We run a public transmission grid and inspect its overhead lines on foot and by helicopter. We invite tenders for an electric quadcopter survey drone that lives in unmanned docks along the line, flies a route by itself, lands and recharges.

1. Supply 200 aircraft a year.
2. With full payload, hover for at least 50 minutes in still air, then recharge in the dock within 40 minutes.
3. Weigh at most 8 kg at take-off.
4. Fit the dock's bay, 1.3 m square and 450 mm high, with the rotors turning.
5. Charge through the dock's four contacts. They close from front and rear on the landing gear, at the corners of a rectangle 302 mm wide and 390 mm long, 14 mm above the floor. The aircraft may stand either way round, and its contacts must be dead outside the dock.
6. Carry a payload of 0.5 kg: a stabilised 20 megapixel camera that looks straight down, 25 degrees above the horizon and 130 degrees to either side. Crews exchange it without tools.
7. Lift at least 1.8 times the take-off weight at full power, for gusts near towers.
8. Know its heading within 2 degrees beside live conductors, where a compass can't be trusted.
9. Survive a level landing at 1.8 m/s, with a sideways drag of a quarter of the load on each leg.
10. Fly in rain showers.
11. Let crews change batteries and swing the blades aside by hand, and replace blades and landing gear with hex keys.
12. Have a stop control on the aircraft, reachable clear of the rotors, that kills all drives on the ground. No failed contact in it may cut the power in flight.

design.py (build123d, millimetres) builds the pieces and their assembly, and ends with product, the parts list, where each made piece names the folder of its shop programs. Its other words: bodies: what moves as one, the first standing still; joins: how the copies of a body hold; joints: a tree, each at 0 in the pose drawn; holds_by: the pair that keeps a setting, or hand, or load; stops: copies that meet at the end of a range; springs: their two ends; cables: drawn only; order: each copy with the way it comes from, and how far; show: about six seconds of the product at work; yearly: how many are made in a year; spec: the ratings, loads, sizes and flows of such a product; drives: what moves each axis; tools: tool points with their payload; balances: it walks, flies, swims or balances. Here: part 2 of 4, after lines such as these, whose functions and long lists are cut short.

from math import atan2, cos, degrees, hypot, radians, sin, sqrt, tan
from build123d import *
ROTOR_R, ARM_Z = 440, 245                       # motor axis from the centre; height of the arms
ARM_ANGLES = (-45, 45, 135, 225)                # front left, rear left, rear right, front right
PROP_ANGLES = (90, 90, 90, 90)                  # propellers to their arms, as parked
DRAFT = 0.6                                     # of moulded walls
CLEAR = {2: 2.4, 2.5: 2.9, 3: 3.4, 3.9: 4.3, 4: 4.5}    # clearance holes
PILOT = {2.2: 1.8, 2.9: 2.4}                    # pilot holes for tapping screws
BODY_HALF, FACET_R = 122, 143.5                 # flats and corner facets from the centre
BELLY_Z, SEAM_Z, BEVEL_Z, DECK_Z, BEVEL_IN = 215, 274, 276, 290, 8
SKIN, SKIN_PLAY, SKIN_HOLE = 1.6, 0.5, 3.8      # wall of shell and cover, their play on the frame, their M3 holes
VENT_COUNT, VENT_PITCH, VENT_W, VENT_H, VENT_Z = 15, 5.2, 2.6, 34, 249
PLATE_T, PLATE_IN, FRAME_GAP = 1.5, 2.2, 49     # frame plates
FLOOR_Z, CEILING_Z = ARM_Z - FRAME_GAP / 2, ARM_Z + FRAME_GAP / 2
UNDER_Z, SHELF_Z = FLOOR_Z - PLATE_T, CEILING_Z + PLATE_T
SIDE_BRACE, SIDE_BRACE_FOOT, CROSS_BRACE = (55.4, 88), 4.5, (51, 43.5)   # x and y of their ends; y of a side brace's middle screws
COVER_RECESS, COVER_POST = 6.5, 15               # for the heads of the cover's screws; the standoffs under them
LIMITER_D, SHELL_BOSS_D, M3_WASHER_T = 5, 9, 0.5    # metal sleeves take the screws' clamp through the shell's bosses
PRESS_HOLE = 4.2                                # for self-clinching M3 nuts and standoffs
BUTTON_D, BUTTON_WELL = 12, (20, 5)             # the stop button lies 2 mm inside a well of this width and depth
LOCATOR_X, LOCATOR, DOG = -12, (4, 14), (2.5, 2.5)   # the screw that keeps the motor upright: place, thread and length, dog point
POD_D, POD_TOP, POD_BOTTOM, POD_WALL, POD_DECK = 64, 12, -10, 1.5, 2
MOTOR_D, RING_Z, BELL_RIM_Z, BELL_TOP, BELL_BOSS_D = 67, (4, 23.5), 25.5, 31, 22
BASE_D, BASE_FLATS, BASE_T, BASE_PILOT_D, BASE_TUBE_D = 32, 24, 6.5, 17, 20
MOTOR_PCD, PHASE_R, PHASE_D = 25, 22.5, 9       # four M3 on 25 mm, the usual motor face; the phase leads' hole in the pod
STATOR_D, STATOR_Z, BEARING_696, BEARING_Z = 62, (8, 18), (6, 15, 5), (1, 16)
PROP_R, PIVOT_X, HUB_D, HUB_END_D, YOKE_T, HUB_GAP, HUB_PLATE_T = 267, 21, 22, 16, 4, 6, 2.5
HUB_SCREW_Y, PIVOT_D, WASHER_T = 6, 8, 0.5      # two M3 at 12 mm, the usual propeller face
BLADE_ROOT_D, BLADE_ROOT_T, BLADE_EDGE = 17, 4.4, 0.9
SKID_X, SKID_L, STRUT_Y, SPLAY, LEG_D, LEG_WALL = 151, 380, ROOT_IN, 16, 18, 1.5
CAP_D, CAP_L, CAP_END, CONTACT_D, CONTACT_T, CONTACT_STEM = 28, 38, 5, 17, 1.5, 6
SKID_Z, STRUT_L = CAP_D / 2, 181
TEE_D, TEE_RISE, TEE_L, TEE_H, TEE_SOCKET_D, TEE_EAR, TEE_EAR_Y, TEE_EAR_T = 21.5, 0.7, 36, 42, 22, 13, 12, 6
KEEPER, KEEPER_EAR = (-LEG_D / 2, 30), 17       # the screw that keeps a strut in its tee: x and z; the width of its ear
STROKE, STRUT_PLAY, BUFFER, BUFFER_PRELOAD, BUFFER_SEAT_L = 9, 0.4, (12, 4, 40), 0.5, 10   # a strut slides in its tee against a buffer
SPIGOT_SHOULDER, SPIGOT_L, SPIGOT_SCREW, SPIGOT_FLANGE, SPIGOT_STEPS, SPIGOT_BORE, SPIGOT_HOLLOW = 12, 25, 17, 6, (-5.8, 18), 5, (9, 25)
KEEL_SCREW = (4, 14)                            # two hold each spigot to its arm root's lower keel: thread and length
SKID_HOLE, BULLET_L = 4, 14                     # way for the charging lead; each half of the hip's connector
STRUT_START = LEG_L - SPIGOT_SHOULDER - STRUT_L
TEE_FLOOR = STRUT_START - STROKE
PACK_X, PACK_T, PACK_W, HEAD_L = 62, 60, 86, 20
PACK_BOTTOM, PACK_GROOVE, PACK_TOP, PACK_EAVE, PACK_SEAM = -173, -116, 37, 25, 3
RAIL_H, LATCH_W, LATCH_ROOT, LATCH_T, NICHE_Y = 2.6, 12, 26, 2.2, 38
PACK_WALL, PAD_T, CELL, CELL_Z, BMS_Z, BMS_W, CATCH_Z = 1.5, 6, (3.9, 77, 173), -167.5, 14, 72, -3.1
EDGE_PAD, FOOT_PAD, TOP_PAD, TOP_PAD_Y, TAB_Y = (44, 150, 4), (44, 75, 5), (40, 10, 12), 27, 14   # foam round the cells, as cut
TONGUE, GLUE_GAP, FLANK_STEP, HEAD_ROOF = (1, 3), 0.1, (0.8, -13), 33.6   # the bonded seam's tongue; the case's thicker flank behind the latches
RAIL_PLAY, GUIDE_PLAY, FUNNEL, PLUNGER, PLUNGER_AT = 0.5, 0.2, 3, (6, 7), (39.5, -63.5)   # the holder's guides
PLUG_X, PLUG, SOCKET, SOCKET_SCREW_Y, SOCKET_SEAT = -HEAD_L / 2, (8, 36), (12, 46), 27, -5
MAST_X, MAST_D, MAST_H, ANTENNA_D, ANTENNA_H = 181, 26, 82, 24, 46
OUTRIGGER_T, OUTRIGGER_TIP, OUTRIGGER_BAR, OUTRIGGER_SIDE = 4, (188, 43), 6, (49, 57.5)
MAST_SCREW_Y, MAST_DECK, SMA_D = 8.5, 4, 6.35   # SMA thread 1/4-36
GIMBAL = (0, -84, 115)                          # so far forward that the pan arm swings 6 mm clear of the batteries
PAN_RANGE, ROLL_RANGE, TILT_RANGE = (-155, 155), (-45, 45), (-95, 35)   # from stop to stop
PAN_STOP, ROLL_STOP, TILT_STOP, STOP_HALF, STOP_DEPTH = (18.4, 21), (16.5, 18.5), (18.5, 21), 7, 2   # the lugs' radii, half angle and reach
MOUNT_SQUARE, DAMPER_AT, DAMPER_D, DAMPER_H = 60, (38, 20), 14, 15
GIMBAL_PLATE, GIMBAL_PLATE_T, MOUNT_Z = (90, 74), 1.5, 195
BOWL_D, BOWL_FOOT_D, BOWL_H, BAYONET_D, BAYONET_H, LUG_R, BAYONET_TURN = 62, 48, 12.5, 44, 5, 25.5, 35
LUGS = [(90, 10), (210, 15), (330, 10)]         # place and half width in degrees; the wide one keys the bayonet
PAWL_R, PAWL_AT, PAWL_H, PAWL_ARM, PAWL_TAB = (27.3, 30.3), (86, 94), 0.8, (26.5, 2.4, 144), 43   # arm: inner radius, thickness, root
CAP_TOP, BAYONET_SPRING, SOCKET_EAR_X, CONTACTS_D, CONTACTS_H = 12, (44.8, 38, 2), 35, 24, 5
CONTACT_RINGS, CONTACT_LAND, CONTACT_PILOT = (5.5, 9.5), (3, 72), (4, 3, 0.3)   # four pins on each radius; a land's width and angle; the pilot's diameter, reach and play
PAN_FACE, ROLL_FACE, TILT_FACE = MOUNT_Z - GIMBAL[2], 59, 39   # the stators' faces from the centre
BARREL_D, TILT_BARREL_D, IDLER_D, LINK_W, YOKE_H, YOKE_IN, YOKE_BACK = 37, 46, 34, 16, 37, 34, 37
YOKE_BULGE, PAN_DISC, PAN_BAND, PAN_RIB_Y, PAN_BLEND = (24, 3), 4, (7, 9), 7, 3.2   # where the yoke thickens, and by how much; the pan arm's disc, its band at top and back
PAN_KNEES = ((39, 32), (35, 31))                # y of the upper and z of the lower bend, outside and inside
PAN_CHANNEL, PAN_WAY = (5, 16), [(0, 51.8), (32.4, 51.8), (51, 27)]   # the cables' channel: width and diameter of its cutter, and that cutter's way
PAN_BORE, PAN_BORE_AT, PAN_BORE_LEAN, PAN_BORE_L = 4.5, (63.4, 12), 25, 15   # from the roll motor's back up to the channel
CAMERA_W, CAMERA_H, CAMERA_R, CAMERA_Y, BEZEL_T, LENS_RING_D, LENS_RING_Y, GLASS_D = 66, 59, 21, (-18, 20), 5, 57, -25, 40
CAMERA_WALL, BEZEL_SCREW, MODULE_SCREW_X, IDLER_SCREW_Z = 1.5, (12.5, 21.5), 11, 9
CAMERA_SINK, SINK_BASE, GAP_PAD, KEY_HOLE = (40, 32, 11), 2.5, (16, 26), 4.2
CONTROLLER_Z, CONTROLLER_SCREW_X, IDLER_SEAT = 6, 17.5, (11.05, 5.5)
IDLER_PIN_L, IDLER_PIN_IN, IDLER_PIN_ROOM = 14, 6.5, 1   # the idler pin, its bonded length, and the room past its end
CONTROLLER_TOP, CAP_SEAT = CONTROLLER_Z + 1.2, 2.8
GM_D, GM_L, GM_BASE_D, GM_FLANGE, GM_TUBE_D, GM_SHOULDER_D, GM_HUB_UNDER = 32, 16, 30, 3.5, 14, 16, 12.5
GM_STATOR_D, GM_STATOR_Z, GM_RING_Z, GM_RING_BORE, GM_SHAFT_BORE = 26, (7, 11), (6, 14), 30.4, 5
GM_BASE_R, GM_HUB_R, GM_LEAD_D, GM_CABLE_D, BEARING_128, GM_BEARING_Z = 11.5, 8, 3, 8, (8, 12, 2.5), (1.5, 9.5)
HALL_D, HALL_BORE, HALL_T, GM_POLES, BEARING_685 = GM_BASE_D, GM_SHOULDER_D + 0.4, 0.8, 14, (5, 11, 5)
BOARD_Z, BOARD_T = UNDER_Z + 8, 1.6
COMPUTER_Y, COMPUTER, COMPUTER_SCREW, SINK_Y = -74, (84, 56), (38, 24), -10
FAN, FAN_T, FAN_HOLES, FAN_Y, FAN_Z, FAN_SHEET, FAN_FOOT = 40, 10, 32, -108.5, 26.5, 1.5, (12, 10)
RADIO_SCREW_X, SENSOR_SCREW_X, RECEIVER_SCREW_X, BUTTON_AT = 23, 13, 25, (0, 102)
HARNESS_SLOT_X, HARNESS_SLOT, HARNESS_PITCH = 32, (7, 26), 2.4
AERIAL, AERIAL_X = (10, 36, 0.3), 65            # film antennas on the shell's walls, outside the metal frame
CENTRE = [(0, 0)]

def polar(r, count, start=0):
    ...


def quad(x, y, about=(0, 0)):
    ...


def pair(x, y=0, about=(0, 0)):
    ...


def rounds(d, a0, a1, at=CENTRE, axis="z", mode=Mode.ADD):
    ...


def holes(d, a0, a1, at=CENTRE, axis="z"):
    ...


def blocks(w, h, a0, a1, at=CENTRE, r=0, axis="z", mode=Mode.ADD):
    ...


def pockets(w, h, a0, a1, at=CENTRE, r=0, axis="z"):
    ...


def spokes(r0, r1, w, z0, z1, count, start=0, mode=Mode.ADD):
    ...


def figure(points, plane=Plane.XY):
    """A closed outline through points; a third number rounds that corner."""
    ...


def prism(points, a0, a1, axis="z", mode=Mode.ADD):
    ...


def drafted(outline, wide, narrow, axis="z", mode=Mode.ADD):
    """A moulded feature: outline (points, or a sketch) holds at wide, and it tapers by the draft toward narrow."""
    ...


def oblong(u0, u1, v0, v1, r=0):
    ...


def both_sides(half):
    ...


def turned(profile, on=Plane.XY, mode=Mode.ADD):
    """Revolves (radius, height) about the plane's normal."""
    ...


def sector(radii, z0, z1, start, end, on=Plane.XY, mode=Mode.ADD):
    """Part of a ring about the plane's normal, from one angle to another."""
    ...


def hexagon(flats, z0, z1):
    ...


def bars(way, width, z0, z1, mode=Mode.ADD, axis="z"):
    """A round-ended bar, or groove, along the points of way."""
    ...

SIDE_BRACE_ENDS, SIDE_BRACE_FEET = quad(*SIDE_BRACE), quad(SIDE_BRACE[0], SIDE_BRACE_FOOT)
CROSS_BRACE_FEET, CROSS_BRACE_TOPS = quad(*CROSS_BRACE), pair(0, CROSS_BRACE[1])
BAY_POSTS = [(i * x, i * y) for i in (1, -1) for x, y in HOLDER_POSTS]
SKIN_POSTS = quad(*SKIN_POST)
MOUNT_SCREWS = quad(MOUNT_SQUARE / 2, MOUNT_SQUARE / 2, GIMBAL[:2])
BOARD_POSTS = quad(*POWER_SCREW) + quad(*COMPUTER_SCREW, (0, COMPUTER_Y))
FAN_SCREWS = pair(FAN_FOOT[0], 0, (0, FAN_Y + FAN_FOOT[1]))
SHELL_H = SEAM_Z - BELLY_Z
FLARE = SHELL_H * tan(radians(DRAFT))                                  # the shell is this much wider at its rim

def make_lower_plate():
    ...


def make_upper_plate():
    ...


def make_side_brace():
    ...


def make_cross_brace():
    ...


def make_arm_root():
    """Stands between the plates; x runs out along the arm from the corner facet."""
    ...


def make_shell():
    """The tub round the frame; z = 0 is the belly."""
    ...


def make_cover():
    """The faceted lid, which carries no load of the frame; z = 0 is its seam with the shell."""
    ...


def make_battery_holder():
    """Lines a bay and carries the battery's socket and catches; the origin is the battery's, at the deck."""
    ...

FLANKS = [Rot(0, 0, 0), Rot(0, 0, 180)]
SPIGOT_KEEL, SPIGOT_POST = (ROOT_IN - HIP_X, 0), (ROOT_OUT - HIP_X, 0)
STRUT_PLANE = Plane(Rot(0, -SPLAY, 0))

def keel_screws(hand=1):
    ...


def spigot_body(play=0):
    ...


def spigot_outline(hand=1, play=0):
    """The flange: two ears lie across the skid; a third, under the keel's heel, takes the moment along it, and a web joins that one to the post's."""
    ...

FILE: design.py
def make_leg_spigot():
    """Shares three screws, set in a triangle, with an arm root; its plug leans out and carries a strut. Rear left and front right"""
    r, end, hollow, deep = LEG_D / 2 - LEG_WALL - 0.05, -SPIGOT_SHOULDER - SPIGOT_L, SPIGOT_HOLLOW[0] / 2, SPIGOT_HOLLOW[1]
    with BuildPart() as spigot:
        extrude(spigot_body(), -20)
        pockets(60, 60, -40, -SPIGOT_SHOULDER, axis=STRUT_PLANE)
        pockets(40, 40, -30, -SPIGOT_FLANGE, [(SPIGOT_STEPS[0] - 20, 0), (SPIGOT_STEPS[1] + 20, 0)])
        extrude(spigot_outline(), -SPIGOT_FLANGE)
        turned([(0, -SPIGOT_SHOULDER), (r, -SPIGOT_SHOULDER), (r, end + 0.4), (r - 0.4, end), (0, end)], STRUT_PLANE)
        holes(SPIGOT_BORE, end, 5, axis=STRUT_PLANE)
        turned([(0, 5), (hollow, 5), (hollow, -deep), (0, -deep - 0.6 * hollow)], STRUT_PLANE, Mode.SUBTRACT)
        holes(CLEAR[KEEL_SCREW[0]], -SPIGOT_FLANGE, 0, keel_screws())
        holes(CLEAR[3], -SPIGOT_FLANGE, 0, [SPIGOT_POST])
        cross = STRUT_PLANE.offset(-SPIGOT_SHOULDER - SPIGOT_SCREW).origin
        holes(3, -LEG_D, LEG_D, [(cross.X, cross.Z)], "y")
    return spigot.part


def make_mirrored_leg_spigot():
    """Front left and rear right"""
    with BuildPart() as spigot:
        add(make_leg_spigot())
        mirror(about=Plane.XZ, mode=Mode.REPLACE)
    return spigot.part


def make_strut():
    """Stock carbon tube, which comes cut, drilled and notched; the tee's keeper screw runs in the notch."""
    x, z = KEEPER[0], KEEPER[1] - STRUT_START + 0.1
    with BuildPart() as strut:
        rounds(LEG_D, 0, STRUT_L)
        holes(LEG_D - 2 * LEG_WALL, 0, STRUT_L)
        holes(3.2, -LEG_D, LEG_D, [(0, STRUT_L - SPIGOT_SCREW)], "y")
        bars([(x, z), (x, z + STROKE)], 2.2, -LEG_D, LEG_D, Mode.SUBTRACT, "y")
    return strut.part


def make_buffer_seat():
    """Bonded inside a strut, over the buffer"""
    r = LEG_D / 2 - LEG_WALL - 0.1
    with BuildPart() as seat:
        turned([(BUFFER[1] / 2, 0), (r, 0), (r, BUFFER_SEAT_L - 0.5), (r - 0.5, BUFFER_SEAT_L), (r - 1.5, BUFFER_SEAT_L), (BUFFER[1] / 2, 3)])
    return seat.part


def make_skid():
    """Stock carbon tube, which comes cut and drilled."""
    with BuildPart() as skid:
        rounds(LEG_D, -SKID_L / 2, SKID_L / 2, axis="y")
        holes(LEG_D - 2 * LEG_WALL, -SKID_L / 2, SKID_L / 2, axis="y")
        holes(SKID_HOLE, 0, LEG_D, pair(0, STRUT_Y))
    return skid.part


def make_tee():
    """Pinches a skid along y and guides a strut along z; its ears point inboard, and its wall is thin toward the ground."""
    ear, socket, slide = TEE_EAR_T / 2, TEE_SOCKET_D / 2, (LEG_D + STRUT_PLAY) / 2
    with BuildPart() as tee:
        rounds(TEE_D, -TEE_L / 2, TEE_L / 2, [(0, TEE_RISE)], "y")
        turned([(0, 0), (socket - 0.6, 0), (socket, TEE_FLOOR), (socket, TEE_H, 0.5), (0, TEE_H)])
        blocks(10, 6.4, -ear, ear, pair(0, TEE_EAR_Y, (2 - TEE_EAR, 0)), r=3)
        blocks(10, 6.4, -KEEPER_EAR / 2, KEEPER_EAR / 2, [KEEPER], r=3, axis="y")
        holes(LEG_D + 0.1, -TEE_L, TEE_L, axis="y")
        turned([(0, TEE_FLOOR), (slide, TEE_FLOOR), (slide, TEE_H - 0.5), (slide + 0.5, TEE_H), (0, TEE_H)], mode=Mode.SUBTRACT)
        holes(SKID_HOLE + 0.5, 0, TEE_FLOOR)
        holes(SKID_HOLE + 2.5, TEE_FLOOR - 1, TEE_FLOOR)                # the grommet's flange lies under the buffer
        pockets(20, TEE_L, -0.7, 0.7, [(-10, 0)])
        holes(CLEAR[2], -ear, ear, pair(0, TEE_EAR_Y, (-TEE_EAR, 0)))
        holes(2.2, -KEEPER_EAR, KEEPER_EAR, [KEEPER], "y")
    return tee.part


def make_skid_cap():
    """Rubber of 80 Shore A; z = 0 is its outer end, which insulates a charging contact."""
    r, bore = CAP_D / 2, LEG_D / 2
    with BuildPart() as cap:
        turned([(CONTACT_D / 2, 0), (r, 0, 1.5), (r, CAP_L - 8, 6), (bore + 1.2, CAP_L), (bore, CAP_L), (bore, CAP_END), (CONTACT_STEM / 2, CAP_END), (CONTACT_STEM / 2, CONTACT_T), (CONTACT_D / 2, CONTACT_T)])
    return cap.part


def contact_outside():
    r, stem = CONTACT_D / 2, CONTACT_STEM / 2
    return [(r - 0.4, 0), (r, 0.4), (r, CONTACT_T), (stem, CONTACT_T), (stem, CAP_END + 3.5), (stem - 0.5, CAP_END + 4)]


def make_charging_contact():
    with BuildPart() as contact:
        turned([(0, 0), *contact_outside(), (0, CAP_END + 4)])
        holes(2.5, CAP_END - 1, CAP_END + 4)                            # solder cup
    return contact.part


# ---- Battery ----------------------------------------------------------------------------------------------------
def case_outline(x, wall):
    """The case's section at x, a wall's thickness inside its skin; it tapers by the draft, and its lid slopes."""
    inset, top = wall + (x - PACK_SEAM) * tan(radians(DRAFT)), PACK_TOP - wall - (x - PACK_SEAM) * (PACK_TOP - PACK_EAVE) / (PACK_T - PACK_SEAM)
    half, (thicker, step) = PACK_W / 2 - inset, FLANK_STEP
    if not wall:
        return oblong(-half, half, PACK_BOTTOM + inset, top, 2.5)
    return both_sides([(half, PACK_BOTTOM + inset, 1), (half, step - inset), (half - thicker, step - inset), (half - thicker, top, 1)])


def case_body(wall=0, end=None):
    with BuildPart() as body:
        loft([figure(case_outline(x, wall), Plane.YZ.offset(x)) for x in (PACK_SEAM, end or PACK_T - wall)], ruled=True)
    return body.part


def make_battery_case():
    """The tray that goes over the wired cells; its rim is bonded and sealed on the head's tongue."""
    floor, half, lean = PACK_T - PACK_WALL, PACK_W / 2, (PACK_T - PACK_SEAM) * tan(radians(DRAFT))
    with BuildPart() as case:
        add(case_body())
        add(case_body(PACK_WALL), mode=Mode.SUBTRACT)
        vee = lambda u: [(u - 0.5, PACK_GROOVE), (u, PACK_GROOVE - 0.5), (u + 0.5, PACK_GROOVE), (u, PACK_GROOVE + 0.5)]
        for i in (-1, 1):
            loft([figure(vee(i * y), Plane.YZ.offset(x)) for x, y in ((PACK_SEAM - 1, half + 0.1), (PACK_T + 1, half + 0.1 - lean))], ruled=True, mode=Mode.SUBTRACT)
            for z in (BMS_Z - 0.8, BMS_Z + BOARD_T + 0.8):              # ribs hold the manager
                drafted(oblong(i * (BMS_W / 2 - 3), i * (half - 1.2), z - 0.75, z + 0.75), floor, floor - 20, "x")
        prism(vee(PACK_T + 0.1), -half, half, "y", Mode.SUBTRACT)
        pockets(58, 32, PACK_T - 0.5, PACK_T, [(0, (PACK_BOTTOM + PACK_GROOVE) / 2)], r=2, axis="x")   # label panel
    return case.part


def head_room(mode):
    """All that is hollow in the battery's head and back, the gaps that free its latches, and the lead-ins of its rails."""
    w, half, tip, foot = PACK_WALL, PACK_W / 2, PACK_SEAM + TONGUE[1], PACK_BOTTOM + 4
    side = [(NICHE_Y - w, w), (NICHE_Y - w, LATCH_ROOT + w), (NICHE_Y + 1.4, LATCH_ROOT + w), (NICHE_Y + 1.4, HEAD_ROOF, 1)]
    drafted(both_sides(side), w, w - HEAD_L, "x", mode)
    drafted(case_outline(tip, w + GLUE_GAP + TONGUE[0]), tip, w, "x", mode)
    drafted(oblong(-PLUG[1] / 2 - 0.3, PLUG[1] / 2 + 0.3, -0.3, w + 1), PACK_SEAM, PLUG_X - PLUG[0] / 2 - 0.2, "x", mode)
    blocks(6, LATCH_ROOT - CATCH_Z + 7, PLUG_X + LATCH_W / 2, PACK_SEAM, pair(half - LATCH_T + 3, 0, (0, (LATCH_ROOT + CATCH_Z - 7) / 2)), axis="x", mode=mode)
    for y in (half, -half - RAIL_H - 1):
        prism([(PACK_SEAM, foot), (PACK_SEAM, foot + 3), (PACK_SEAM - 1.2, foot)], y, y + RAIL_H + 1, "y", mode)


def make_battery_head():
    """Closes the case, hooks over the deck, and carries the rails and thumb latches."""
    half = PACK_W / 2
    side = [(NICHE_Y, 0), (NICHE_Y, LATCH_ROOT), (half, LATCH_ROOT), (half, PACK_TOP, 2.5)]
    back = [(half, PACK_BOTTOM, 2.5), (half, PACK_BOTTOM + 4), (half + RAIL_H, PACK_BOTTOM + 4, 2), (half + RAIL_H, CEILING_Z - DECK_Z, 2), (half, CEILING_Z - DECK_Z), side[-1]]
    hook = [(half - LATCH_T, LATCH_ROOT + 1), (half - 0.1, LATCH_ROOT + 1), (half - 0.1, 18), (half + 0.7, 17), (half + 0.7, 5), (half, 4), (half, CATCH_Z), (half + 1.5, CATCH_Z), (half + 1.5, CATCH_Z - 1),
            (half - 0.5, CATCH_Z - 6), (half - LATCH_T, CATCH_Z - 6)]
    with BuildPart() as head:
        prism(both_sides(back), 0, PACK_SEAM, "x")
        drafted(both_sides(side), 0, -HEAD_L, "x")
        add(case_body(PACK_WALL + GLUE_GAP, PACK_SEAM + TONGUE[1]))     # tongue all round
        head_room(Mode.SUBTRACT)
        prism([(0, PACK_BOTTOM), (1.5, PACK_BOTTOM), (0, PACK_BOTTOM + 3)], -half, half, "y", Mode.SUBTRACT)   # lead-in
        for i in (-1, 1):
            drafted([(i * y, z) for y, z in hook], PLUG_X + LATCH_W / 2, PLUG_X - LATCH_W / 2, "x")
    return head.part


def make_plug_keeper():
    """Stands between the manager and the head's roof, right over the plug, and takes its mating force"""
    half, foot, lean = PLUG[1] / 2, BMS_Z + BOARD_T, tan(radians(DRAFT))
    x0, x1 = PLUG_X - PLUG[0] / 2 - 1, PLUG_X + PLUG[0] / 2 + 1
    roof = lambda x: HEAD_ROOF - GLUE_GAP - (PACK_WALL - x) * lean
    with BuildPart() as keeper:
        prism([(x0, foot), (x1, foot), (x1, roof(x1)), (x0, roof(x0))], -half, half, "y")
        prism(oblong(3 - half, half - 3, foot, HEAD_ROOF - 2.5), x0, x1, "x", Mode.SUBTRACT)
    return keeper.part


# The cells touch nothing but foam, and stay 1 mm or more inside the head's tongue however they swell. The pads are drawn free.
CELL_PAD = (*CELL[1:], PAD_T)


def pad_outline(size):
    return [(x, y, 2) for x, y in quad(size[0] / 2, size[1] / 2)]


def pad(size):
    with BuildPart() as foam:
        prism(pad_outline(size), 0, size[2])
    return foam.part


def make_cell_pad():
    """Soft open-cell foam. Two cover the stack's faces, and at half their thickness have taken up 9% of swelling."""
    return pad(CELL_PAD)


def make_edge_pad():
    """Faced with slip film, so that the case slides over it."""
    return pad(EDGE_PAD)


def make_foot_pad():
    """Firm microcellular foam; it evens out the floor's draft, and spreads a landing's 0.13 MPa over all twelve cells."""
    return pad(FOOT_PAD)


def make_top_pad():
    """Soft foam between stack and manager, beside the tabs; it takes up 2 mm in the cells' length."""
    return pad(TOP_PAD)


# ---- Gimbal -----------------------------------------------------------------------------------------------------
# Each motor's stator face about the gimbal's centre, the normal toward its rotor
PAN_MOTOR = Plane((0, 0, PAN_FACE), (0, -1, 0), (0, 0, -1))
ROLL_MOTOR = Plane((0, ROLL_FACE, 0), (-1, 0, 0), (0, -1, 0))
TILT_MOTOR = Plane((TILT_FACE, 0, 0), (0, -1, 0), (-1, 0, 0))
GM_BASE_SCREWS, GM_HUB_SCREWS, GM_LEAD = polar(GM_BASE_R, 3), polar(GM_HUB_R, 3), (-GM_BASE_R, 0)
WINDING_PADS = polar(GM_BASE_R - 0.5, 12)[2:5]
STATOR_WALL, ROTOR_WALL, BARREL_BACK, CAP_T = 2, 2.5, -6, 1
YOKE_OUT, YOKE_REAR = TILT_FACE - BARREL_BACK, ROLL_FACE - GM_L
IDLER_SCREWS = pair(0, IDLER_SCREW_Z, ((YOKE_BACK + YOKE_REAR) / 2, 0))


def stator_seat(on):
    """Room, pilot, screw holes and cable holes for a motor's stator"""
    holes(GM_D + 2, 2, GM_L - 3, axis=on)
    holes(GM_BASE_D + 0.3, 0, 2, axis=on)
    holes(16, -STATOR_WALL, 0, axis=on)
    holes(CLEAR[2], -STATOR_WALL, 0, GM_BASE_SCREWS, on)
    holes(GM_LEAD_D + 1, -STATOR_WALL, 0, [GM_LEAD], on)


def cap_seat(on):
    holes(GM_D - 1, BARREL_BACK, -STATOR_WALL, axis=on)
    holes(GM_D + 2.2, BARREL_BACK, BARREL_BACK + CAP_T, axis=on)

def rotor_seat(on, deep, thick):
    """Pilot, counterbored screw holes and cable hole for a motor's rotor"""
    holes(GM_D + 0.4, GM_L - deep, GM_L, axis=on)
    holes(GM_CABLE_D, GM_L, GM_L + thick, axis=on)
    holes(CLEAR[2], GM_L, GM_L + thick, GM_HUB_SCREWS, on)
    if thick > ROTOR_WALL:
        holes(4.4, GM_L + ROTOR_WALL, GM_L + thick, GM_HUB_SCREWS, on)


def stop_lug(radii, z0, z1, at, on):
    """A joint's hard stop, on the rotor's side"""
    sector(radii, z0, z1, at - STOP_HALF, at + STOP_HALF, on)


def stop_slot(radii, z0, z1, at, swing, on):
    """The arc that a stop's lug runs in, on the stator's side"""
    sector((radii[0] - 0.5, radii[1] + 0.5), z0, z1, at + swing[0] - STOP_HALF, at + swing[1] + STOP_HALF, on, Mode.SUBTRACT)


def make_upper_gimbal_plate():
    with BuildPart() as plate:
        blocks(*GIMBAL_PLATE, 0, GIMBAL_PLATE_T, r=10)
        holes(CLEAR[3], 0, GIMBAL_PLATE_T, quad(*DAMPER_AT) + quad(MOUNT_SQUARE / 2, MOUNT_SQUARE / 2))
        holes(BAYONET_D + 11, 0, GIMBAL_PLATE_T)                        # the socket sways in this
    return plate.part


def make_lower_gimbal_plate():
    """The quick release's lugs bear on it, and its pawl drops into it."""
    with BuildPart() as plate:
        blocks(*GIMBAL_PLATE, 0, GIMBAL_PLATE_T, r=14)
        holes(CLEAR[3], 0, GIMBAL_PLATE_T, quad(*DAMPER_AT))
        holes(CLEAR[2], 0, GIMBAL_PLATE_T, pair(SOCKET_EAR_X))
        holes(BAYONET_D + 0.6, 0, GIMBAL_PLATE_T)
        for at, half in LUGS:
            sector((BAYONET_D / 2, LUG_R + 0.6), 0, GIMBAL_PLATE_T, at + BAYONET_TURN - half - 1.5, at + BAYONET_TURN + half + 1.5, mode=Mode.SUBTRACT)
        sector((PAWL_R[0] - 0.4, PAWL_R[1] + 0.4), 0, GIMBAL_PLATE_T, PAWL_AT[0] - 1, PAWL_AT[1] + 0.6, mode=Mode.SUBTRACT)
    return plate.part


def make_gimbal_socket():
    """Stands on the lower plate, whose underside is z = 0. Its pockets end the lugs' turn, and its roof carries the spring and the contacts"""
    r, roof, floor, shelf = BAYONET_SPRING[0] / 2, CAP_TOP + BAYONET_SPRING[2], GIMBAL_PLATE_T, GIMBAL_PLATE_T + 4.4
    with BuildPart() as socket:
        turned([(0, floor), (LUG_R + 2.4, floor), (LUG_R + 2.4, shelf), (r + 1.6, shelf), (r + 1.6, roof + 2, 1), (0, roof + 2)])
        bars(pair(SOCKET_EAR_X), 6, floor, floor + 9)
        holes(2 * r, floor, roof)
        holes(CONTACTS_D + 0.2, roof, roof + 2)
        holes(PILOT[2.2], floor, floor + 9, pair(SOCKET_EAR_X))
        for at, half in LUGS:
            sector((r - 1, LUG_R + 0.6), floor, shelf - 1.6, at - half - 0.3, at + BAYONET_TURN + half + 1.5, mode=Mode.SUBTRACT)
    return socket.part


def make_gimbal_base():
    """Holds the pan stator and the controller, and twists into the lower plate; z = 0 is that plate's underside."""
    r, neck, lug, rim, (inner, thick, root) = BOWL_D / 2, BAYONET_D / 2, GIMBAL_PLATE_T, -0.4, PAWL_ARM
    motor = Plane((0, 0, 0), PAN_MOTOR.x_dir, PAN_MOTOR.z_dir)
    with BuildPart() as base:
        turned([(0, -BOWL_H), (BOWL_FOOT_D / 2, -BOWL_H, 2), (r, -3), (r, rim), (neck, rim), (neck, BAYONET_H), (neck - 2, BAYONET_H), (neck - 2, STATOR_WALL), (0, STATOR_WALL)])
        for at, half in LUGS:
            sector((neck - 1, LUG_R), lug, lug + 2, at - half, at + half)
        stator_seat(motor)
        holes(BOWL_FOOT_D, 3, BOWL_H - STOP_DEPTH - 2.5, axis=motor)    # hollow round the motor
        stop_slot(PAN_STOP, BOWL_H - STOP_DEPTH - 0.5, BOWL_H, 180, PAN_RANGE, motor)
        # A square pawl on a spring arm locks the bayonet until a finger pulls its tab down
        sector((inner - 0.8, r + 1), -BOWL_H, rim, PAWL_AT[0] - 5, root, mode=Mode.SUBTRACT)
        sector((inner, r), rim - thick, rim, PAWL_AT[0], root)
        sector((inner, PAWL_TAB), rim - thick, rim, PAWL_AT[0] - 3, PAWL_AT[1] + 3)
        sector(PAWL_R, rim, PAWL_H, *PAWL_AT)
        rounds(5.5, STATOR_WALL, CONTROLLER_Z, pair(CONTROLLER_SCREW_X))
        holes(PILOT[2.2], 0, CONTROLLER_Z, pair(CONTROLLER_SCREW_X))
    return base.part


def make_controller_cap():
    """Shares its two screws with the controller, and passes the bayonet spring's push to the base's neck; z = 0 is that board's upper face."""
    r, skirt, top, hole = BAYONET_D / 2, BAYONET_H - CONTROLLER_TOP, CAP_TOP - CONTROLLER_TOP, CONTACTS_D / 2 + 0.4
    with BuildPart() as cap:
        turned([(r - 1.1, skirt), (r - 0.1, skirt), (r - 0.1, top, 0.8), (hole, top), (hole, top - 1.2), (r - 1.1, top - 1.2, 0.9)])
        rounds(7.2, 0, top - 1, pair(CONTROLLER_SCREW_X))
        holes(CLEAR[2], 0, top, pair(CONTROLLER_SCREW_X))
        holes(4.6, CAP_SEAT, top, pair(CONTROLLER_SCREW_X))
    return cap.part


PAN_TOP, PAN_REAR = PAN_FACE - GM_L, ROLL_FACE - BARREL_BACK
PAN_BORE_PLANE = Plane(Pos(0, *PAN_BORE_AT) * Rot(PAN_BORE_LEAN, 0, 0))


def pan_band():
    """The pan arm's band from the side, in y and z."""
    (out_y, out_z), (in_y, in_z), under, inner, end = *PAN_KNEES, PAN_TOP - PAN_BAND[0], PAN_REAR - PAN_BAND[1], BARREL_D / 4
    return [(PAN_RIB_Y, under), (in_y, under, 12), (inner, in_z, 10), (inner, end), (PAN_REAR, end), (PAN_REAR, out_z, 20), (out_y, PAN_TOP, 20), (PAN_RIB_Y, PAN_TOP)]


def pan_end(reach=BARREL_D / 2 + PAN_BLEND):
    """A barrel along its axis, blended into the band, which runs toward y."""
    with BuildSketch() as outline:
        Circle(BARREL_D / 2)
        with Locations((0, reach / 2)):
            Rectangle(LINK_W, reach)
        fillet([v for v in outline.vertices() if abs(abs(v.X) - LINK_W / 2) < 0.01 and v.Y < BARREL_D / 2], PAN_BLEND)
    return outline.sketch


def make_pan_arm():
    """From the pan rotor back and down to the roll stator; milled from aluminium, to keep the camera's modes well above the 30 Hz of the gimbal's loops."""
    with BuildPart() as arm:
        prism(pan_band(), -LINK_W / 2, LINK_W / 2, "x")
        extrude(Plane.XY.offset(PAN_TOP) * pan_end(), PAN_DISC, dir=(0, 0, -1))
        extrude(Plane.XZ.offset(-PAN_REAR) * pan_end(), PAN_BAND[1], dir=(0, -1, 0))
        rounds(BARREL_D, GM_L - 2.5, GM_L, axis=PAN_MOTOR)
        rounds(BARREL_D, BARREL_BACK, GM_L - 3.5, axis=ROLL_MOTOR)
        rotor_seat(PAN_MOTOR, 3, PAN_DISC)
        stop_lug(PAN_STOP, BOWL_H - STOP_DEPTH, GM_L + 1, 180, PAN_MOTOR)
        stator_seat(ROLL_MOTOR)
        stop_slot(ROLL_STOP, GM_L - 4 - STOP_DEPTH, GM_L - 3.5, 90, ROLL_RANGE, ROLL_MOTOR)
        cap_seat(ROLL_MOTOR)
        bars(PAN_WAY, PAN_CHANNEL[1], -PAN_CHANNEL[0] / 2, PAN_CHANNEL[0] / 2, Mode.SUBTRACT, "x")
        holes(PAN_BORE, 0, PAN_BORE_L, axis=PAN_BORE_PLANE)
    return arm.part


def make_roll_yoke():
    """From the roll rotor round the camera's left to the tilt stator."""
    half, tall, (start, bulge) = YOKE_H / 2, TILT_BARREL_D / 2, YOKE_BULGE
    with BuildPart() as yoke:
        prism([(-YOKE_IN, YOKE_BACK), (YOKE_IN, YOKE_BACK, 2), (YOKE_IN, 0), (YOKE_OUT, 0), (YOKE_OUT, YOKE_REAR + bulge, 14), (start, YOKE_REAR + bulge), (start - 2 * bulge, YOKE_REAR), (-YOKE_IN, YOKE_REAR)], -tall, tall)
        for side in (-1, 1):                                            # the side arm tapers from the tilt barrel to the yoke's back
            prism([(0, side * (tall - 0.2)), (YOKE_BACK, side * half), (ROLL_FACE, side * half), (ROLL_FACE, side * tall), (0, side * tall)], -YOKE_OUT, YOKE_OUT, "x", Mode.SUBTRACT)
        rounds(BARREL_D - 0.2, YOKE_BACK, YOKE_REAR + 2.5, axis="y")
        turned([(0, BARREL_BACK), (TILT_BARREL_D / 2, BARREL_BACK, 1.5), (TILT_BARREL_D / 2, TILT_FACE - YOKE_IN), (0, TILT_FACE - YOKE_IN)], TILT_MOTOR)
        rotor_seat(ROLL_MOTOR, 3, YOKE_REAR - YOKE_BACK)
        stop_lug(ROLL_STOP, GM_L - 3.5 - STOP_DEPTH, GM_L - 2.5, 90, ROLL_MOTOR)
        stator_seat(TILT_MOTOR)
        stop_slot(TILT_STOP, TILT_FACE - YOKE_IN - STOP_DEPTH - 0.5, TILT_FACE - YOKE_IN, 270, TILT_RANGE, TILT_MOTOR)
        cap_seat(TILT_MOTOR)
        channel = [(0, YOKE_REAR - 1.5), (YOKE_OUT - 1.2, YOKE_REAR - 1.5, 10), (YOKE_OUT - 1.2, 12), (YOKE_OUT - 4, 12), (YOKE_OUT - 4, 21.5), (0, 21.5)]
        prism(channel, -2, 2, mode=Mode.SUBTRACT)                       # for the cables
        pockets(9, YOKE_H - 10, YOKE_IN - 1, YOKE_OUT - 4.5, [(28.5, 0)], r=2, axis="x")
        holes(PILOT[2.2], -YOKE_IN, 8 - YOKE_IN, IDLER_SCREWS, "x")
        blocks(3, 5, -YOKE_IN - 2, -YOKE_IN, [((YOKE_BACK + YOKE_REAR) / 2, 0)], axis="x")   # tenon
    return yoke.part


def make_idler_arm():
    """Closes the yoke, with the bearing for the camera's right side."""
    half, out = YOKE_H / 2, 1 - YOKE_OUT
    with BuildPart() as arm:
        prism([(-YOKE_IN, 0), (-YOKE_IN, YOKE_REAR), (out, YOKE_REAR, 6), (out, 0)], -half, half)
        turned([(0, out), (IDLER_D / 2, out, 2), (IDLER_D / 2, -YOKE_IN), (0, -YOKE_IN)], Plane.YZ)
        holes(IDLER_SEAT[0], -YOKE_IN - IDLER_SEAT[1], -YOKE_IN, axis="x")
        holes(8.5, -YOKE_IN - 7.5, -YOKE_IN, axis="x")
        pockets(24, YOKE_H - 6, out + 2, -YOKE_IN, [(21, 0)], r=3, axis="x")
        pockets(3.5, 5.5, -YOKE_IN - 2.3, -YOKE_IN, [((YOKE_BACK + YOKE_REAR) / 2, 0)], axis="x")
        holes(CLEAR[2], out, -YOKE_IN, IDLER_SCREWS, "x")
        holes(4.4, out, -YOKE_IN - 3.5, IDLER_SCREWS, "x")
    return arm.part


def make_joint_cap():
    with BuildPart() as cap:
        rounds(GM_D + 1.6, 0, CAP_T)
    return cap.part


def make_camera_housing():
    (front, back), w, side = CAMERA_Y, CAMERA_WALL, CAMERA_W / 2
    face, pin_floor = TILT_FACE - GM_L, IDLER_PIN_IN + IDLER_PIN_ROOM - side
    with BuildPart() as housing:
        blocks(CAMERA_W, CAMERA_H, front, back, r=CAMERA_R, axis="y")
        fillet(housing.edges().group_by(Axis.Y)[-1], 8)
        stop_lug(TILT_STOP, TILT_FACE - YOKE_IN - STOP_DEPTH, TILT_FACE - face, 270, TILT_MOTOR)
        with BuildPart(mode=Mode.SUBTRACT) as room:
            blocks(CAMERA_W - 2 * w, CAMERA_H - 2 * w, front, back - w, r=CAMERA_R - w, axis="y")
            fillet(room.edges().group_by(Axis.Y)[-1], 8 - w)
        rounds(GM_D + 3.2, face - ROTOR_WALL, side - 0.1, axis="x")
        rotor_seat(TILT_MOTOR, side - face, ROTOR_WALL)
        rounds(9, 1 - side, pin_floor + w, axis="x")                    # boss for the idler pin
        holes(5.3, -side, pin_floor, axis="x")
        holes(KEY_HOLE, TILT_FACE, TILT_FACE + side, GM_HUB_SCREWS, TILT_MOTOR)   # a key reaches the rotor's screws; plugged afterwards
        blocks(5.5, 10, front, front + 9, quad(BEZEL_SCREW[0], BEZEL_SCREW[1] + 2.2), r=1, axis="y")
        holes(PILOT[2.2], front, front + 9, quad(*BEZEL_SCREW), "y")
        holes(CLEAR[2], back - w, back, pair(MODULE_SCREW_X), "y")
        pockets(GAP_PAD[0] + 0.6, GAP_PAD[1] + 0.6, back - w, back, axis="y")   # the module's heat passes to the sink on the back
    return housing.part


def make_camera_bezel():
    front, r, glass = CAMERA_Y[0], LENS_RING_D / 2, GLASS_D / 2
    ahead = Plane((0, 0, 0), (1, 0, 0), (0, 1, 0))
    with BuildPart() as bezel:
        blocks(CAMERA_W, CAMERA_H, front - BEZEL_T, front, r=CAMERA_R, axis="y")
        turned([(0, front - BEZEL_T), (r + 0.5, front - BEZEL_T), (r + 7.5, front - 0.8), (r + 7.5, front), (0, front)], ahead, Mode.INTERSECT)
        turned([(0, LENS_RING_Y), (r, LENS_RING_Y, 1.2), (r, front - 1), (0, front - 1)], ahead)
        turned([(0, LENS_RING_Y), (glass + 2, LENS_RING_Y), (glass + 0.2, LENS_RING_Y + 2), (glass + 0.2, front - 3), (glass - 2, front - 3), (glass - 2, front), (0, front)], ahead, Mode.SUBTRACT)
        blocks(16, 1.5, front, front + 2, pair(0, CAMERA_H / 2 - CAMERA_WALL - 1.1), axis="y")   # locating lips
        holes(CLEAR[2], LENS_RING_Y, front, quad(*BEZEL_SCREW), "y")
        holes(4.4, LENS_RING_Y, front - 3, quad(*BEZEL_SCREW), "y")
    return bezel.part


def gimbal_base_outside():
    r, shoulder, tube, top = GM_BASE_D / 2, GM_SHOULDER_D / 2, GM_TUBE_D / 2 - 0.02, GM_BEARING_Z[1] + BEARING_128[2]
    return [(r - 0.3, 0), (r, 0.3), (r, GM_FLANGE), (shoulder, GM_FLANGE), (shoulder, GM_STATOR_Z[0]), (tube, GM_STATOR_Z[0]), (tube, top - 0.3), (tube - 0.3, top)]


def gimbal_base_inside():
    seat, (low, high), wide = BEARING_128[1] / 2 - 0.005, GM_BEARING_Z, BEARING_128[2]   # seats 12 N7
    return [(seat + 0.2, high + wide), (seat, high + wide - 0.2), (seat, high), (seat - 0.5, high), (seat - 0.5, low + wide), (seat, low + wide), (seat, low + 0.3), (seat + 0.3, low), (7.5, low), (7.5, 0)]


def make_gimbal_motor_base():
    with BuildPart() as base:
        turned(gimbal_base_outside() + gimbal_base_inside())
        holes(2, 0, GM_FLANGE, GM_BASE_SCREWS)
        holes(GM_LEAD_D, 0, GM_FLANGE, [GM_LEAD])
    return base.part


def gimbal_hub_outside():
    r, spigot, shaft, groove = GM_D / 2, GM_RING_BORE / 2 - 0.02, BEARING_128[0] / 2 - 0.005, GM_BEARING_Z[0]   # shaft 8 g6, a sliding fit
    return [(shaft - 0.3, -0.5), (shaft, -0.2), (shaft, groove - 0.9), (shaft - 0.2, groove - 0.9), (shaft - 0.2, groove), (shaft, groove), (shaft, GM_HUB_UNDER),
            (spigot - 0.3, GM_HUB_UNDER), (spigot, GM_HUB_UNDER + 0.3), (spigot, GM_RING_Z[1]), (r, GM_RING_Z[1]), (r, GM_L - 0.3), (r - 0.3, GM_L)]


def make_gimbal_motor_hub():
    """Rotor plate and hollow shaft in one"""
    outside = gimbal_hub_outside()
    with BuildPart() as hub:
        turned(outside + [(GM_SHAFT_BORE / 2, GM_L), (GM_SHAFT_BORE / 2, outside[0][1])])
        holes(2, GM_HUB_UNDER, GM_L, GM_HUB_SCREWS)
    return hub.part


def make_hall_board():
    """Reads the rotor's magnets as an encoder"""
    with BuildPart() as board:
        rounds(HALL_D, 0, HALL_T)
        holes(HALL_BORE, 0, HALL_T)
        holes(GM_LEAD_D, 0, HALL_T, [GM_LEAD])
    return board.part


# ---- Bought parts -----------------------------------------------------------------------------------------------
def make_screw(kind, d, length):
    """ISO 7380 button head, ISO 4762 cap head or pan-head tapping screw; the head bears on z = 0."""
    head, high, key = {("button", 4): (7.6, 2.2, 2.5), ("button", 3): (5.7, 1.65, 2), ("button", 2.5): (4.7, 1.4, 1.5), ("cap", 4): (7, 4, 3), ("cap", 3): (5.5, 3, 2.5), ("cap", 2.5): (4.5, 2.5, 2), ("cap", 2): (3.8, 2, 1.5),
                       ("tapping", 2.2): (4.2, 1.8, 0), ("tapping", 2.9): (5.5, 2.4, 0), ("tapping", 3.9): (7.4, 3.2, 0)}[kind, d]
    r, rim = d / 2, head / 2
    crown = {"button": [(rim, 0.15 * high), (0.9 * rim, 0.42 * high), (0.42 * rim, high)], "cap": [(rim, 0.9 * high), (0.9 * rim, high)], "tapping": [(rim, 0.55 * high), (0.66 * rim, high)]}[kind]
    tip = [(0.2 * r, -length), (r, 0.8 * d - length)] if kind == "tapping" else [(0.76 * r, -length), (r, 0.12 * d - length)]
    with BuildPart() as screw:
        turned([(0, -length), *tip, (r, 0), (rim, 0), *crown, (0, high)])
        if key:
            prism(polar(key / sqrt(3), 6), 0.45 * high, high, mode=Mode.SUBTRACT)
        else:
            spokes(0, 0.5 * rim, 0.5, 0.5 * high, high, 4, mode=Mode.SUBTRACT)
    return screw.part


def make_locating_screw():
    """Its dog point passes right through the arm tube's wall."""
    (d, length), (point, reach) = LOCATOR, DOG
    with BuildPart() as screw:
        add(make_screw("button", d, length - reach))
        turned([(0, -length), (point / 2 - 0.4, -length), (point / 2, 0.4 - length), (point / 2, reach - length), (0, reach - length)])
    return screw.part


def make_ring(outside, bore, z0, z1):
    """Washers, pins, sleeves, press standoffs and panes."""
    with BuildPart() as ring:
        rounds(outside, z0, z1)
        if bore:
            holes(bore, z0, z1)
    return ring.part


def make_nut(flats, bore, high):
    """Nuts and hexagon standoffs."""
    with BuildPart() as nut:
        hexagon(flats, 0, high)
        holes(bore, 0, high)
    return nut.part


def make_press_nut():
    with BuildPart() as nut:
        turned([(1.5, -0.9), (PRESS_HOLE / 2, -0.9), (PRESS_HOLE / 2, 0), (3.15, 0), (3.15, 1.5), (1.5, 1.5)])
    return nut.part


def make_cover_post():
    with BuildPart() as post:
        hexagon(5.5, 0, COVER_POST)
        rounds(3, -8, 0)
        holes(3, COVER_POST - 7, COVER_POST)
    return post.part


def make_plunger():
    """Its flange's face is z = 0; the ball is drawn pressed in, on the battery's back."""
    r, long = PLUNGER[0] / 2, PLUNGER[1]
    with BuildPart() as plunger:
        turned([(0, -long), (r, -long), (r, -1), (r + 0.25, -1), (r + 0.25, 0), (1.5, 0), (0.6, RAIL_PLAY), (0, RAIL_PLAY)])
    return plunger.part


def make_bullet(pin):
    """A sleeved bullet connector; the halves meet at z = 0, the socket above."""
    r = SPIGOT_BORE / 2 - 0.05
    with BuildPart() as bullet:
        if pin:
            turned([(0, -BULLET_L), (r, -BULLET_L), (r, 0), (1.77, 0), (1.77, 6.5), (1.3, 7), (0, 7)])
        else:
            rounds(2 * r, 0, BULLET_L)
            holes(3.5, 0, 7.5)
    return bullet.part


def make_payload_contacts():
    """Eight sprung pins round a coned pilot, which centres the target before they touch it; their tips are z = 0."""
    flange, r, reach = BAYONET_SPRING[2], CONTACT_PILOT[0] / 2, CONTACT_PILOT[1]
    with BuildPart() as contacts:
        rounds(1, 0, 1, [pin for k, ring in enumerate(CONTACT_RINGS) for pin in polar(ring, 4, 45 * k)])
        turned([(0, -reach), (r - 0.8, -reach), (r, 1.2 - reach), (r, 1), (0, 1)])
        rounds(CONTACTS_D + 3, 1, flange)
        rounds(CONTACTS_D, flange, CONTACTS_H)
    return contacts.part


def make_payload_target():
    """A land for each pin, 1 mm wider to either side and so long that the pin stays on it through the bayonet's turn; their faces are z = 0."""
    wide, angle = CONTACT_LAND
    with BuildPart() as target:
        rounds(CONTACTS_D, CONTROLLER_TOP - CAP_TOP, -0.1)
        for k, ring in enumerate(CONTACT_RINGS):
            for middle in (45 * k + 90 * n - BAYONET_TURN / 2 for n in range(4)):
                sector((ring - wide / 2, ring + wide / 2), -0.1, 0, middle - angle / 2, middle + angle / 2)
        holes(CONTACT_PILOT[0] + CONTACT_PILOT[2], CONTROLLER_TOP - CAP_TOP, 0)
    return target.part


def make_camera_sink():
    wide, high, deep = CAMERA_SINK
    with BuildPart() as sink:
        blocks(wide, high, 0, deep)
        pockets(4.3, high, SINK_BASE, deep, [(MODULE_SCREW_X / 2 * (k - 3), 0) for k in range(7)])
        holes(CLEAR[2], 0, SINK_BASE, pair(MODULE_SCREW_X))
    return sink.part


def make_bearing(size, outer):
    bore, outside, wide = size
    race, land = bore / 2 + 0.16 * (outside - bore), outside / 2 - 0.15 * (outside - bore)
    with BuildPart() as ring:
        if outer:
            turned([(race + 0.05, 0.3), (land, 0.3), (land, 0), (outside / 2, 0), (outside / 2, wide), (land, wide), (land, wide - 0.3), (race + 0.05, wide - 0.3)])
        else:
            turned([(bore / 2, 0), (race, 0), (race, wide), (bore / 2, wide)])
    return ring.part


def make_grommet():
    r = PHASE_D / 2
    with BuildPart() as grommet:
        turned([(3.2, -POD_DECK - 1.5), (r + 1.2, -POD_DECK - 1.5), (r + 1.2, -POD_DECK), (r, -POD_DECK), (r, 0.5), (3.2, 0.5)])
    return grommet.part


def make_skid_grommet():
    r = SKID_HOLE / 2
    with BuildPart() as grommet:
        turned([(r - 0.5, -4), (r, -4), (r, -1), (r + 1, -1), (r + 1, 0), (r - 0.5, 0)])
    return grommet.part


def make_deck_grommet():
    """Lines a slot of the upper plate, whose underside is z = 0."""
    wide, long = HARNESS_SLOT
    with BuildPart() as grommet:
        blocks(wide + 2, long + 2, -1, 0, r=4)
        blocks(wide, long, 0, PLATE_T, r=3)
        blocks(wide + 2, long + 2, PLATE_T, PLATE_T + 1, r=4)
        pockets(wide - 3, long - 3, -1, PLATE_T + 1, r=1.5)
    return grommet.part


def make_circlip():
    with BuildPart() as clip:
        rounds(10.2, -0.8, 0)
        holes(BEARING_128[0] - 0.4, -0.8, 0)
        pockets(4, 1.5, -0.8, 0, [(4.5, 0)])
    return clip.part


def make_motor_stator():
    """Carrier, laminations and 24 coils."""
    (z0, z1), r = STATOR_Z, STATOR_D / 2
    with BuildPart() as stator:
        rounds(BASE_TUBE_D + 3, BASE_T, z1)
        spokes(10, r - 11, 2.5, z0, z1, 4)
        turned([(r - 12, z0), (r - 9.5, z0), (r - 9.5, z1), (r - 12, z1)])
        spokes(r - 10, r - 1, 2.6, z0, z1, 24)
        spokes(r - 8.5, r - 2, 5, z0 - 2.5, z1 + 2.5, 24)
        turned([(r - 1.2, z0), (r, z0), (r, z1), (r - 1.2, z1)])
        spokes(r - 1.6, r + 1, 1.6, z0, z1, 24, 7.5, Mode.SUBTRACT)
        holes(BASE_TUBE_D, 0, z1)
    return stator.part


def magnet_ring(outside, bore, heights, stator_d, stack, poles):
    inner = stator_d / 2 + 0.3
    with BuildPart() as ring:
        turned([(inner, stack[0] - 0.5), (bore / 2, stack[0] - 0.5), (bore / 2, stack[1] + 0.5), (inner, stack[1] + 0.5)])
        spokes(inner - 1, bore / 2 + 1, 1.2, stack[0] - 1, stack[1] + 1, poles, mode=Mode.SUBTRACT)
        turned([(bore / 2, heights[0]), (outside / 2, heights[0]), (outside / 2, heights[1]), (bore / 2, heights[1])])
    return ring.part


def make_gimbal_stator():
    (z0, z1), r = GM_STATOR_Z, GM_STATOR_D / 2
    with BuildPart() as stator:
        rounds(GM_TUBE_D + 3, z0, z1)
        spokes(8, r - 0.5, 1.6, z0, z1, 12)
        spokes(8.8, r - 1.3, 3.8, z0 - 1, z1 + 1, 12)
        turned([(r - 0.8, z0), (r, z0), (r, z1), (r - 0.8, z1)])
        spokes(r - 1.1, r + 1, 1.4, z0, z1, 12, 15, Mode.SUBTRACT)
        holes(GM_TUBE_D, z0, z1)
    return stator.part


def make_unit(size, screws=(), r=2, fins=0, lens=0):
    """A cased electronic unit standing on z = 0, with M2.5 holes underneath."""
    w, l, h = size
    with BuildPart() as unit:
        blocks(w, l, 0, h, r=r)
        chamfer(unit.edges().group_by(Axis.Z)[-1], 0.6)
        if fins:
            pockets(2, l - 12, h - 2, h, [(4 * (k - (fins - 1) / 2), 0) for k in range(fins)])
        if lens:
            rounds(lens, -3, 0)
        if screws:
            holes(2.5, 0, 5, screws)
    return unit.part


def make_computer():
    with BuildPart() as computer:
        blocks(*COMPUTER, 0, BOARD_T, r=3)
        holes(3.2, 0, BOARD_T, quad(*COMPUTER_SCREW))
        blocks(16, 16, BOARD_T, BOARD_T + 1.5, [(0, SINK_Y)])           # processor
        blocks(19, 32, BOARD_T, BOARD_T + 4, [(29.5, 0)])               # cellular module
        blocks(14, 16, BOARD_T, BOARD_T + 1.2, [(-29, 0)])              # storage
        blocks(44, 5, BOARD_T, BOARD_T + 6, [(-4, 22)])                 # keyed sockets
    return computer.part


def make_heat_sink():
    with BuildPart() as sink:
        blocks(34, 30, 0, 20)
        pockets(3, 30, 2.5, 20, [(4.1 * (k - 3.5), 0) for k in range(8)])
    return sink.part


def make_fan():
    with BuildPart() as fan:
        blocks(FAN, FAN, 0, FAN_T, r=3)
        holes(FAN - 2.5, 0, FAN_T)
        rounds(20, 0, FAN_T - 1)
        spokes(9, FAN / 2 - 1, 2, 0, 1.5, 4)
        spokes(9, FAN / 2 - 2, 1, 2.5, FAN_T - 1.5, 9, 10)
        holes(3.4, 0, FAN_T, quad(FAN_HOLES / 2, FAN_HOLES / 2))
    return fan.part


def make_slab(w, l, h, r=0):
    """Gel pads, film antennas and vent mesh."""
    with BuildPart() as slab:
        blocks(w, l, 0, h, r=r)
    return slab.part


def make_plug(w, l, h):
    """A keyed board socket with its plug in it; the poles lie along x."""
    with BuildPart() as plug:
        prism([(-w / 2, -l / 2), (w / 2, -l / 2, 0.4 * l), (w / 2, l / 2, 0.4 * l), (-w / 2, l / 2)], 0, h)
        pockets(w, 0.8, 0.65 * h, 0.85 * h, pair(0, l / 2))
    return plug.part


def make_cell_stack():
    thick, wide, high = CELL
    with BuildPart() as stack:
        blocks(12 * thick, wide, 0, high)
        seams = [((k - 5) * thick, y) for k in range(11) for y in (-wide / 2, wide / 2)]
        pockets(0.6, 3, 0, high, seams)
        blocks(12 * thick - 14, 12, high, high + 2, pair(0, TAB_Y))     # welded tabs
    return stack.part


def make_battery_manager():
    start, end = PACK_WALL - HEAD_L + 0.2, PACK_T - PACK_WALL - 0.2
    with BuildPart() as board:
        prism(oblong(start, end, -BMS_W / 2, BMS_W / 2, 2), 0, BOARD_T)
        blocks(8, 6, BOARD_T, BOARD_T + 2.3, [(x, y) for x in (4, 14) for y in (-9, 0, 9)])   # switches
        blocks(12, 12, BOARD_T, BOARD_T + 1.4, [(30, 0)])
    return board.part


def make_battery_plug():
    with BuildPart() as plug:
        blocks(*PLUG, -11, BMS_Z, r=1)
        chamfer(plug.edges().group_by(Axis.Z)[0], 0.6)
        blocks(PLUG[0] + 7, PLUG[1] + 6, PACK_WALL + 0.25, 5, [(3.5, 0)], r=1)
        prism(oblong(0, PACK_WALL - PLUG_X, -PLUG[1] / 2, PLUG[1] / 2), -0.1, 5)   # this shoulder fills the head's slot, and is sealed in it
    return plug.part


def make_battery_socket():
    with BuildPart() as socket:
        blocks(*SOCKET, -17, SOCKET_SEAT + 2)
        blocks(SOCKET[0], 2 * SOCKET_SCREW_Y + 6, SOCKET_SEAT, SOCKET_SEAT + 2, r=2)
        pockets(PLUG[0] + 0.8, PLUG[1] + 0.8, -11.5, 0, r=1)            # its contacts float, so the guides carry the pack
        holes(CLEAR[2], SOCKET_SEAT, 0, pair(0, SOCKET_SCREW_Y))
    return socket.part


def make_antenna():
    with BuildPart() as antenna:
        turned([(SMA_D / 2, 0), (ANTENNA_D / 2, 0), (ANTENNA_D / 2, ANTENNA_H, 1), (0, ANTENNA_H), (0, 8), (SMA_D / 2, 8)])
    return antenna.part


def make_antenna_jack():
    with BuildPart() as jack:
        hexagon(8, -2, 0)
        rounds(SMA_D, 0, 11)
        rounds(4, -10, -2)
    return jack.part


def make_button():
    r = BUTTON_D / 2
    with BuildPart() as button:
        turned([(0, -14), (r, -14), (r, 0), (r + 1.5, 0), (r + 1.5, 1.5, 0.8), (r - 1, 1.5), (r - 1, 3, 1), (0, 3)])
        blocks(2, 5, -19, -14, [(3 * k, 0) for k in (-1, 0, 1)])        # a pair of terminals for each pole
    return button.part


def make_damper():
    r = DAMPER_D / 2
    with BuildPart() as damper:
        turned([(0, 0), (r - 2.5, 0), (r - 2.5, 1.5), (r, 4.5, 4), (r, DAMPER_H - 4.5, 4), (r - 2.5, DAMPER_H - 1.5), (r - 2.5, DAMPER_H), (0, DAMPER_H)])
        holes(3, 0, 5.5)
        holes(3, DAMPER_H - 5.5, DAMPER_H)
    return damper.part


def make_gimbal_controller():
    with BuildPart() as board:
        rounds(BAYONET_D - 3, 0, 1.2)
        holes(CLEAR[2], 0, 1.2, pair(CONTROLLER_SCREW_X))
        blocks(5, 5, 1.2, 2.4, polar(16, 3, 90))
    return board.part

def make_camera_module():
    back = CAMERA_Y[1] - CAMERA_WALL
    with BuildPart() as module:
        blocks(32, 32, -4, back, r=3, axis="y")
        rounds(30, CAMERA_Y[0] - 1, -4, axis="y")
        holes(22, CAMERA_Y[0] - 1, CAMERA_Y[0], axis="y")
        holes(2, back - 4.5, back, pair(MODULE_SCREW_X), "y")
    return module.part


# ---- Places -----------------------------------------------------------------------------------------------------
DOWN, AHEAD, ASTERN = Rot(180, 0, 0), Rot(90, 0, 0), Rot(-90, 0, 0)     # turn a part's z to -z, -y and +y


def spots(bases, points, z=0, turn=Rot(0, 0, 0)):
    return [base * Pos(x, y, z) * turn for base in bases for x, y in points]


BODY = [Pos(0, 0, 0)]
ARMS = [Pos(0, 0, ARM_Z) * Rot(0, 0, angle) for angle in ARM_ANGLES]
ROOTS = spots(ARMS, [(FACET_R, 0)])
PODS = spots(ARMS, [(ROTOR_R, 0)])
MOTORS = spots(PODS, CENTRE, POD_TOP)
TAIL_VENT = Pos(0, BODY_HALF + FLARE * (VENT_Z - BELLY_Z) / SHELL_H, VENT_Z) * Rot(90 - DRAFT, 0, 0) * Pos(0, 0, SKIN)   # inside the leaning wall
RADIO_AERIALS, CELL_AERIAL = [flank * TAIL_VENT * Pos(AERIAL_X, 0, 0) for flank in FLANKS], FLANKS[1] * TAIL_VENT * Pos(-AERIAL_X, 0, 0)
BUTTON = Pos(*BUTTON_AT, BELLY_Z + BUTTON_WELL[1])
ROTORS = [motor * Rot(0, 0, angle) for motor, angle in zip(MOTORS, PROP_ANGLES)]
HUBS = spots(ROTORS, CENTRE, BELL_TOP)
PIVOTS = [[hub * flank * Pos(PIVOT_X, 0, YOKE_T + WASHER_T + BLADE_ROOT_T / 2) for flank in FLANKS] for hub in HUBS]
SKIDS = [flank * Pos(SKID_X, 0, SKID_Z) * Rot(0, -SPLAY, 0) for flank in FLANKS]
TEES = spots(SKIDS, pair(0, STRUT_Y))
TEE_EARS = spots(TEES, pair(0, TEE_EAR_Y, (-TEE_EAR, 0)))
KEEPERS = spots(TEES, [(KEEPER[0], 0)], KEEPER[1], AHEAD)
CAPS = [skid * Pos(0, way * (SKID_L / 2 + CAP_END), 0) * Rot(90 * way, 0, 0) for skid in SKIDS for way in (-1, 1)]
PACKS = spots(FLANKS, [(PACK_X, 0)], DECK_Z)
STACKS = spots(PACKS, [(PACK_T / 2, 0)], CELL_Z)
MASTS = spots(FLANKS, [(MAST_X, 0)], SHELF_Z + OUTRIGGER_T)
EYE = Pos(*GIMBAL)
MOUNT = Pos(*GIMBAL[:2], MOUNT_Z)
JOINTS = [EYE * plane.location for plane in (PAN_MOTOR, ROLL_MOTOR, TILT_MOTOR)]
PAN_SLEEVE = EYE * PAN_BORE_PLANE.offset(4).location
FAN_PLACE = Pos(0, FAN_Y, FLOOR_Z)
GEL_T, BOARD_TOP = 2, BOARD_Z + BOARD_T
FLIGHT_SIZE, RECEIVER_SIZE, TRACKER_SIZE, RADIO_SIZE, SENSOR_SIZE = (42, 56, 13), (60, 42, 12), (54, 34, 12), (54, 34, 16), (32, 22, 16)


def each(places, piece):
    return [place * piece for place in places]


if __name__ == "__main__":
    m3x6, m3x8, m3x12, m25x6 = make_screw("button", 3, 6), make_screw("button", 3, 8), make_screw("button", 3, 12), make_screw("button", 2.5, 6)
    m2x5, tapping, standoff = make_screw("cap", 2, 5), make_screw("tapping", 2.2, 9.5), make_nut(5.5, 3, FRAME_GAP)
    m3_washer, m2_nut = make_ring(7, 3.2, 0, M3_WASHER_T), make_nut(4, 2, 1.6)
    assembly = Compound(children=[
        Pos(0, 0, UNDER_Z) * make_lower_plate(),  # Lower plate-1
        Pos(0, 0, CEILING_Z) * make_upper_plate(),  # Upper plate-1
        Pos(0, 0, BELLY_Z) * make_shell(),  # Shell-1
        Pos(0, 0, SEAM_Z) * make_cover(),  # Cover-1
        *each(ROOTS, make_arm_root()),  # Arm root
        *each(spots(BODY, pair(SIDE_BRACE[0]), ARM_Z, Plane.YZ.location), make_side_brace()),  # Side brace
        *each(spots(BODY, CROSS_BRACE_TOPS, ARM_Z, AHEAD), make_cross_brace()),  # Cross brace
        *each(spots(BODY, CROSS_BRACE_FEET + SIDE_BRACE_FEET + SIDE_BRACE_ENDS, UNDER_Z, DOWN) + spots(BODY, SIDE_BRACE_ENDS + CROSS_BRACE_TOPS, SHELF_Z), m25x6),  # Brace screw
        *each(spots(BODY, pair(HARNESS_SLOT_X), CEILING_Z), make_deck_grommet()),  # Deck grommet
        *each(PACKS, make_battery_holder()),  # Battery holder
        *each(spots(BODY, BAY_POSTS + SKIN_POSTS, FLOOR_Z), standoff),  # Standoff
        *each(spots(BODY, BOARD_POSTS, UNDER_Z), make_ring(PRESS_HOLE, 3, 0, BOARD_Z - UNDER_Z)),  # Board standoff
        *each(spots(BODY, MOUNT_SCREWS, FLOOR_Z), make_press_nut()),  # Press nut
        *each(spots(BODY, FAN_SCREWS, FLOOR_Z + FAN_SHEET), make_press_nut()),  # Clinch nut
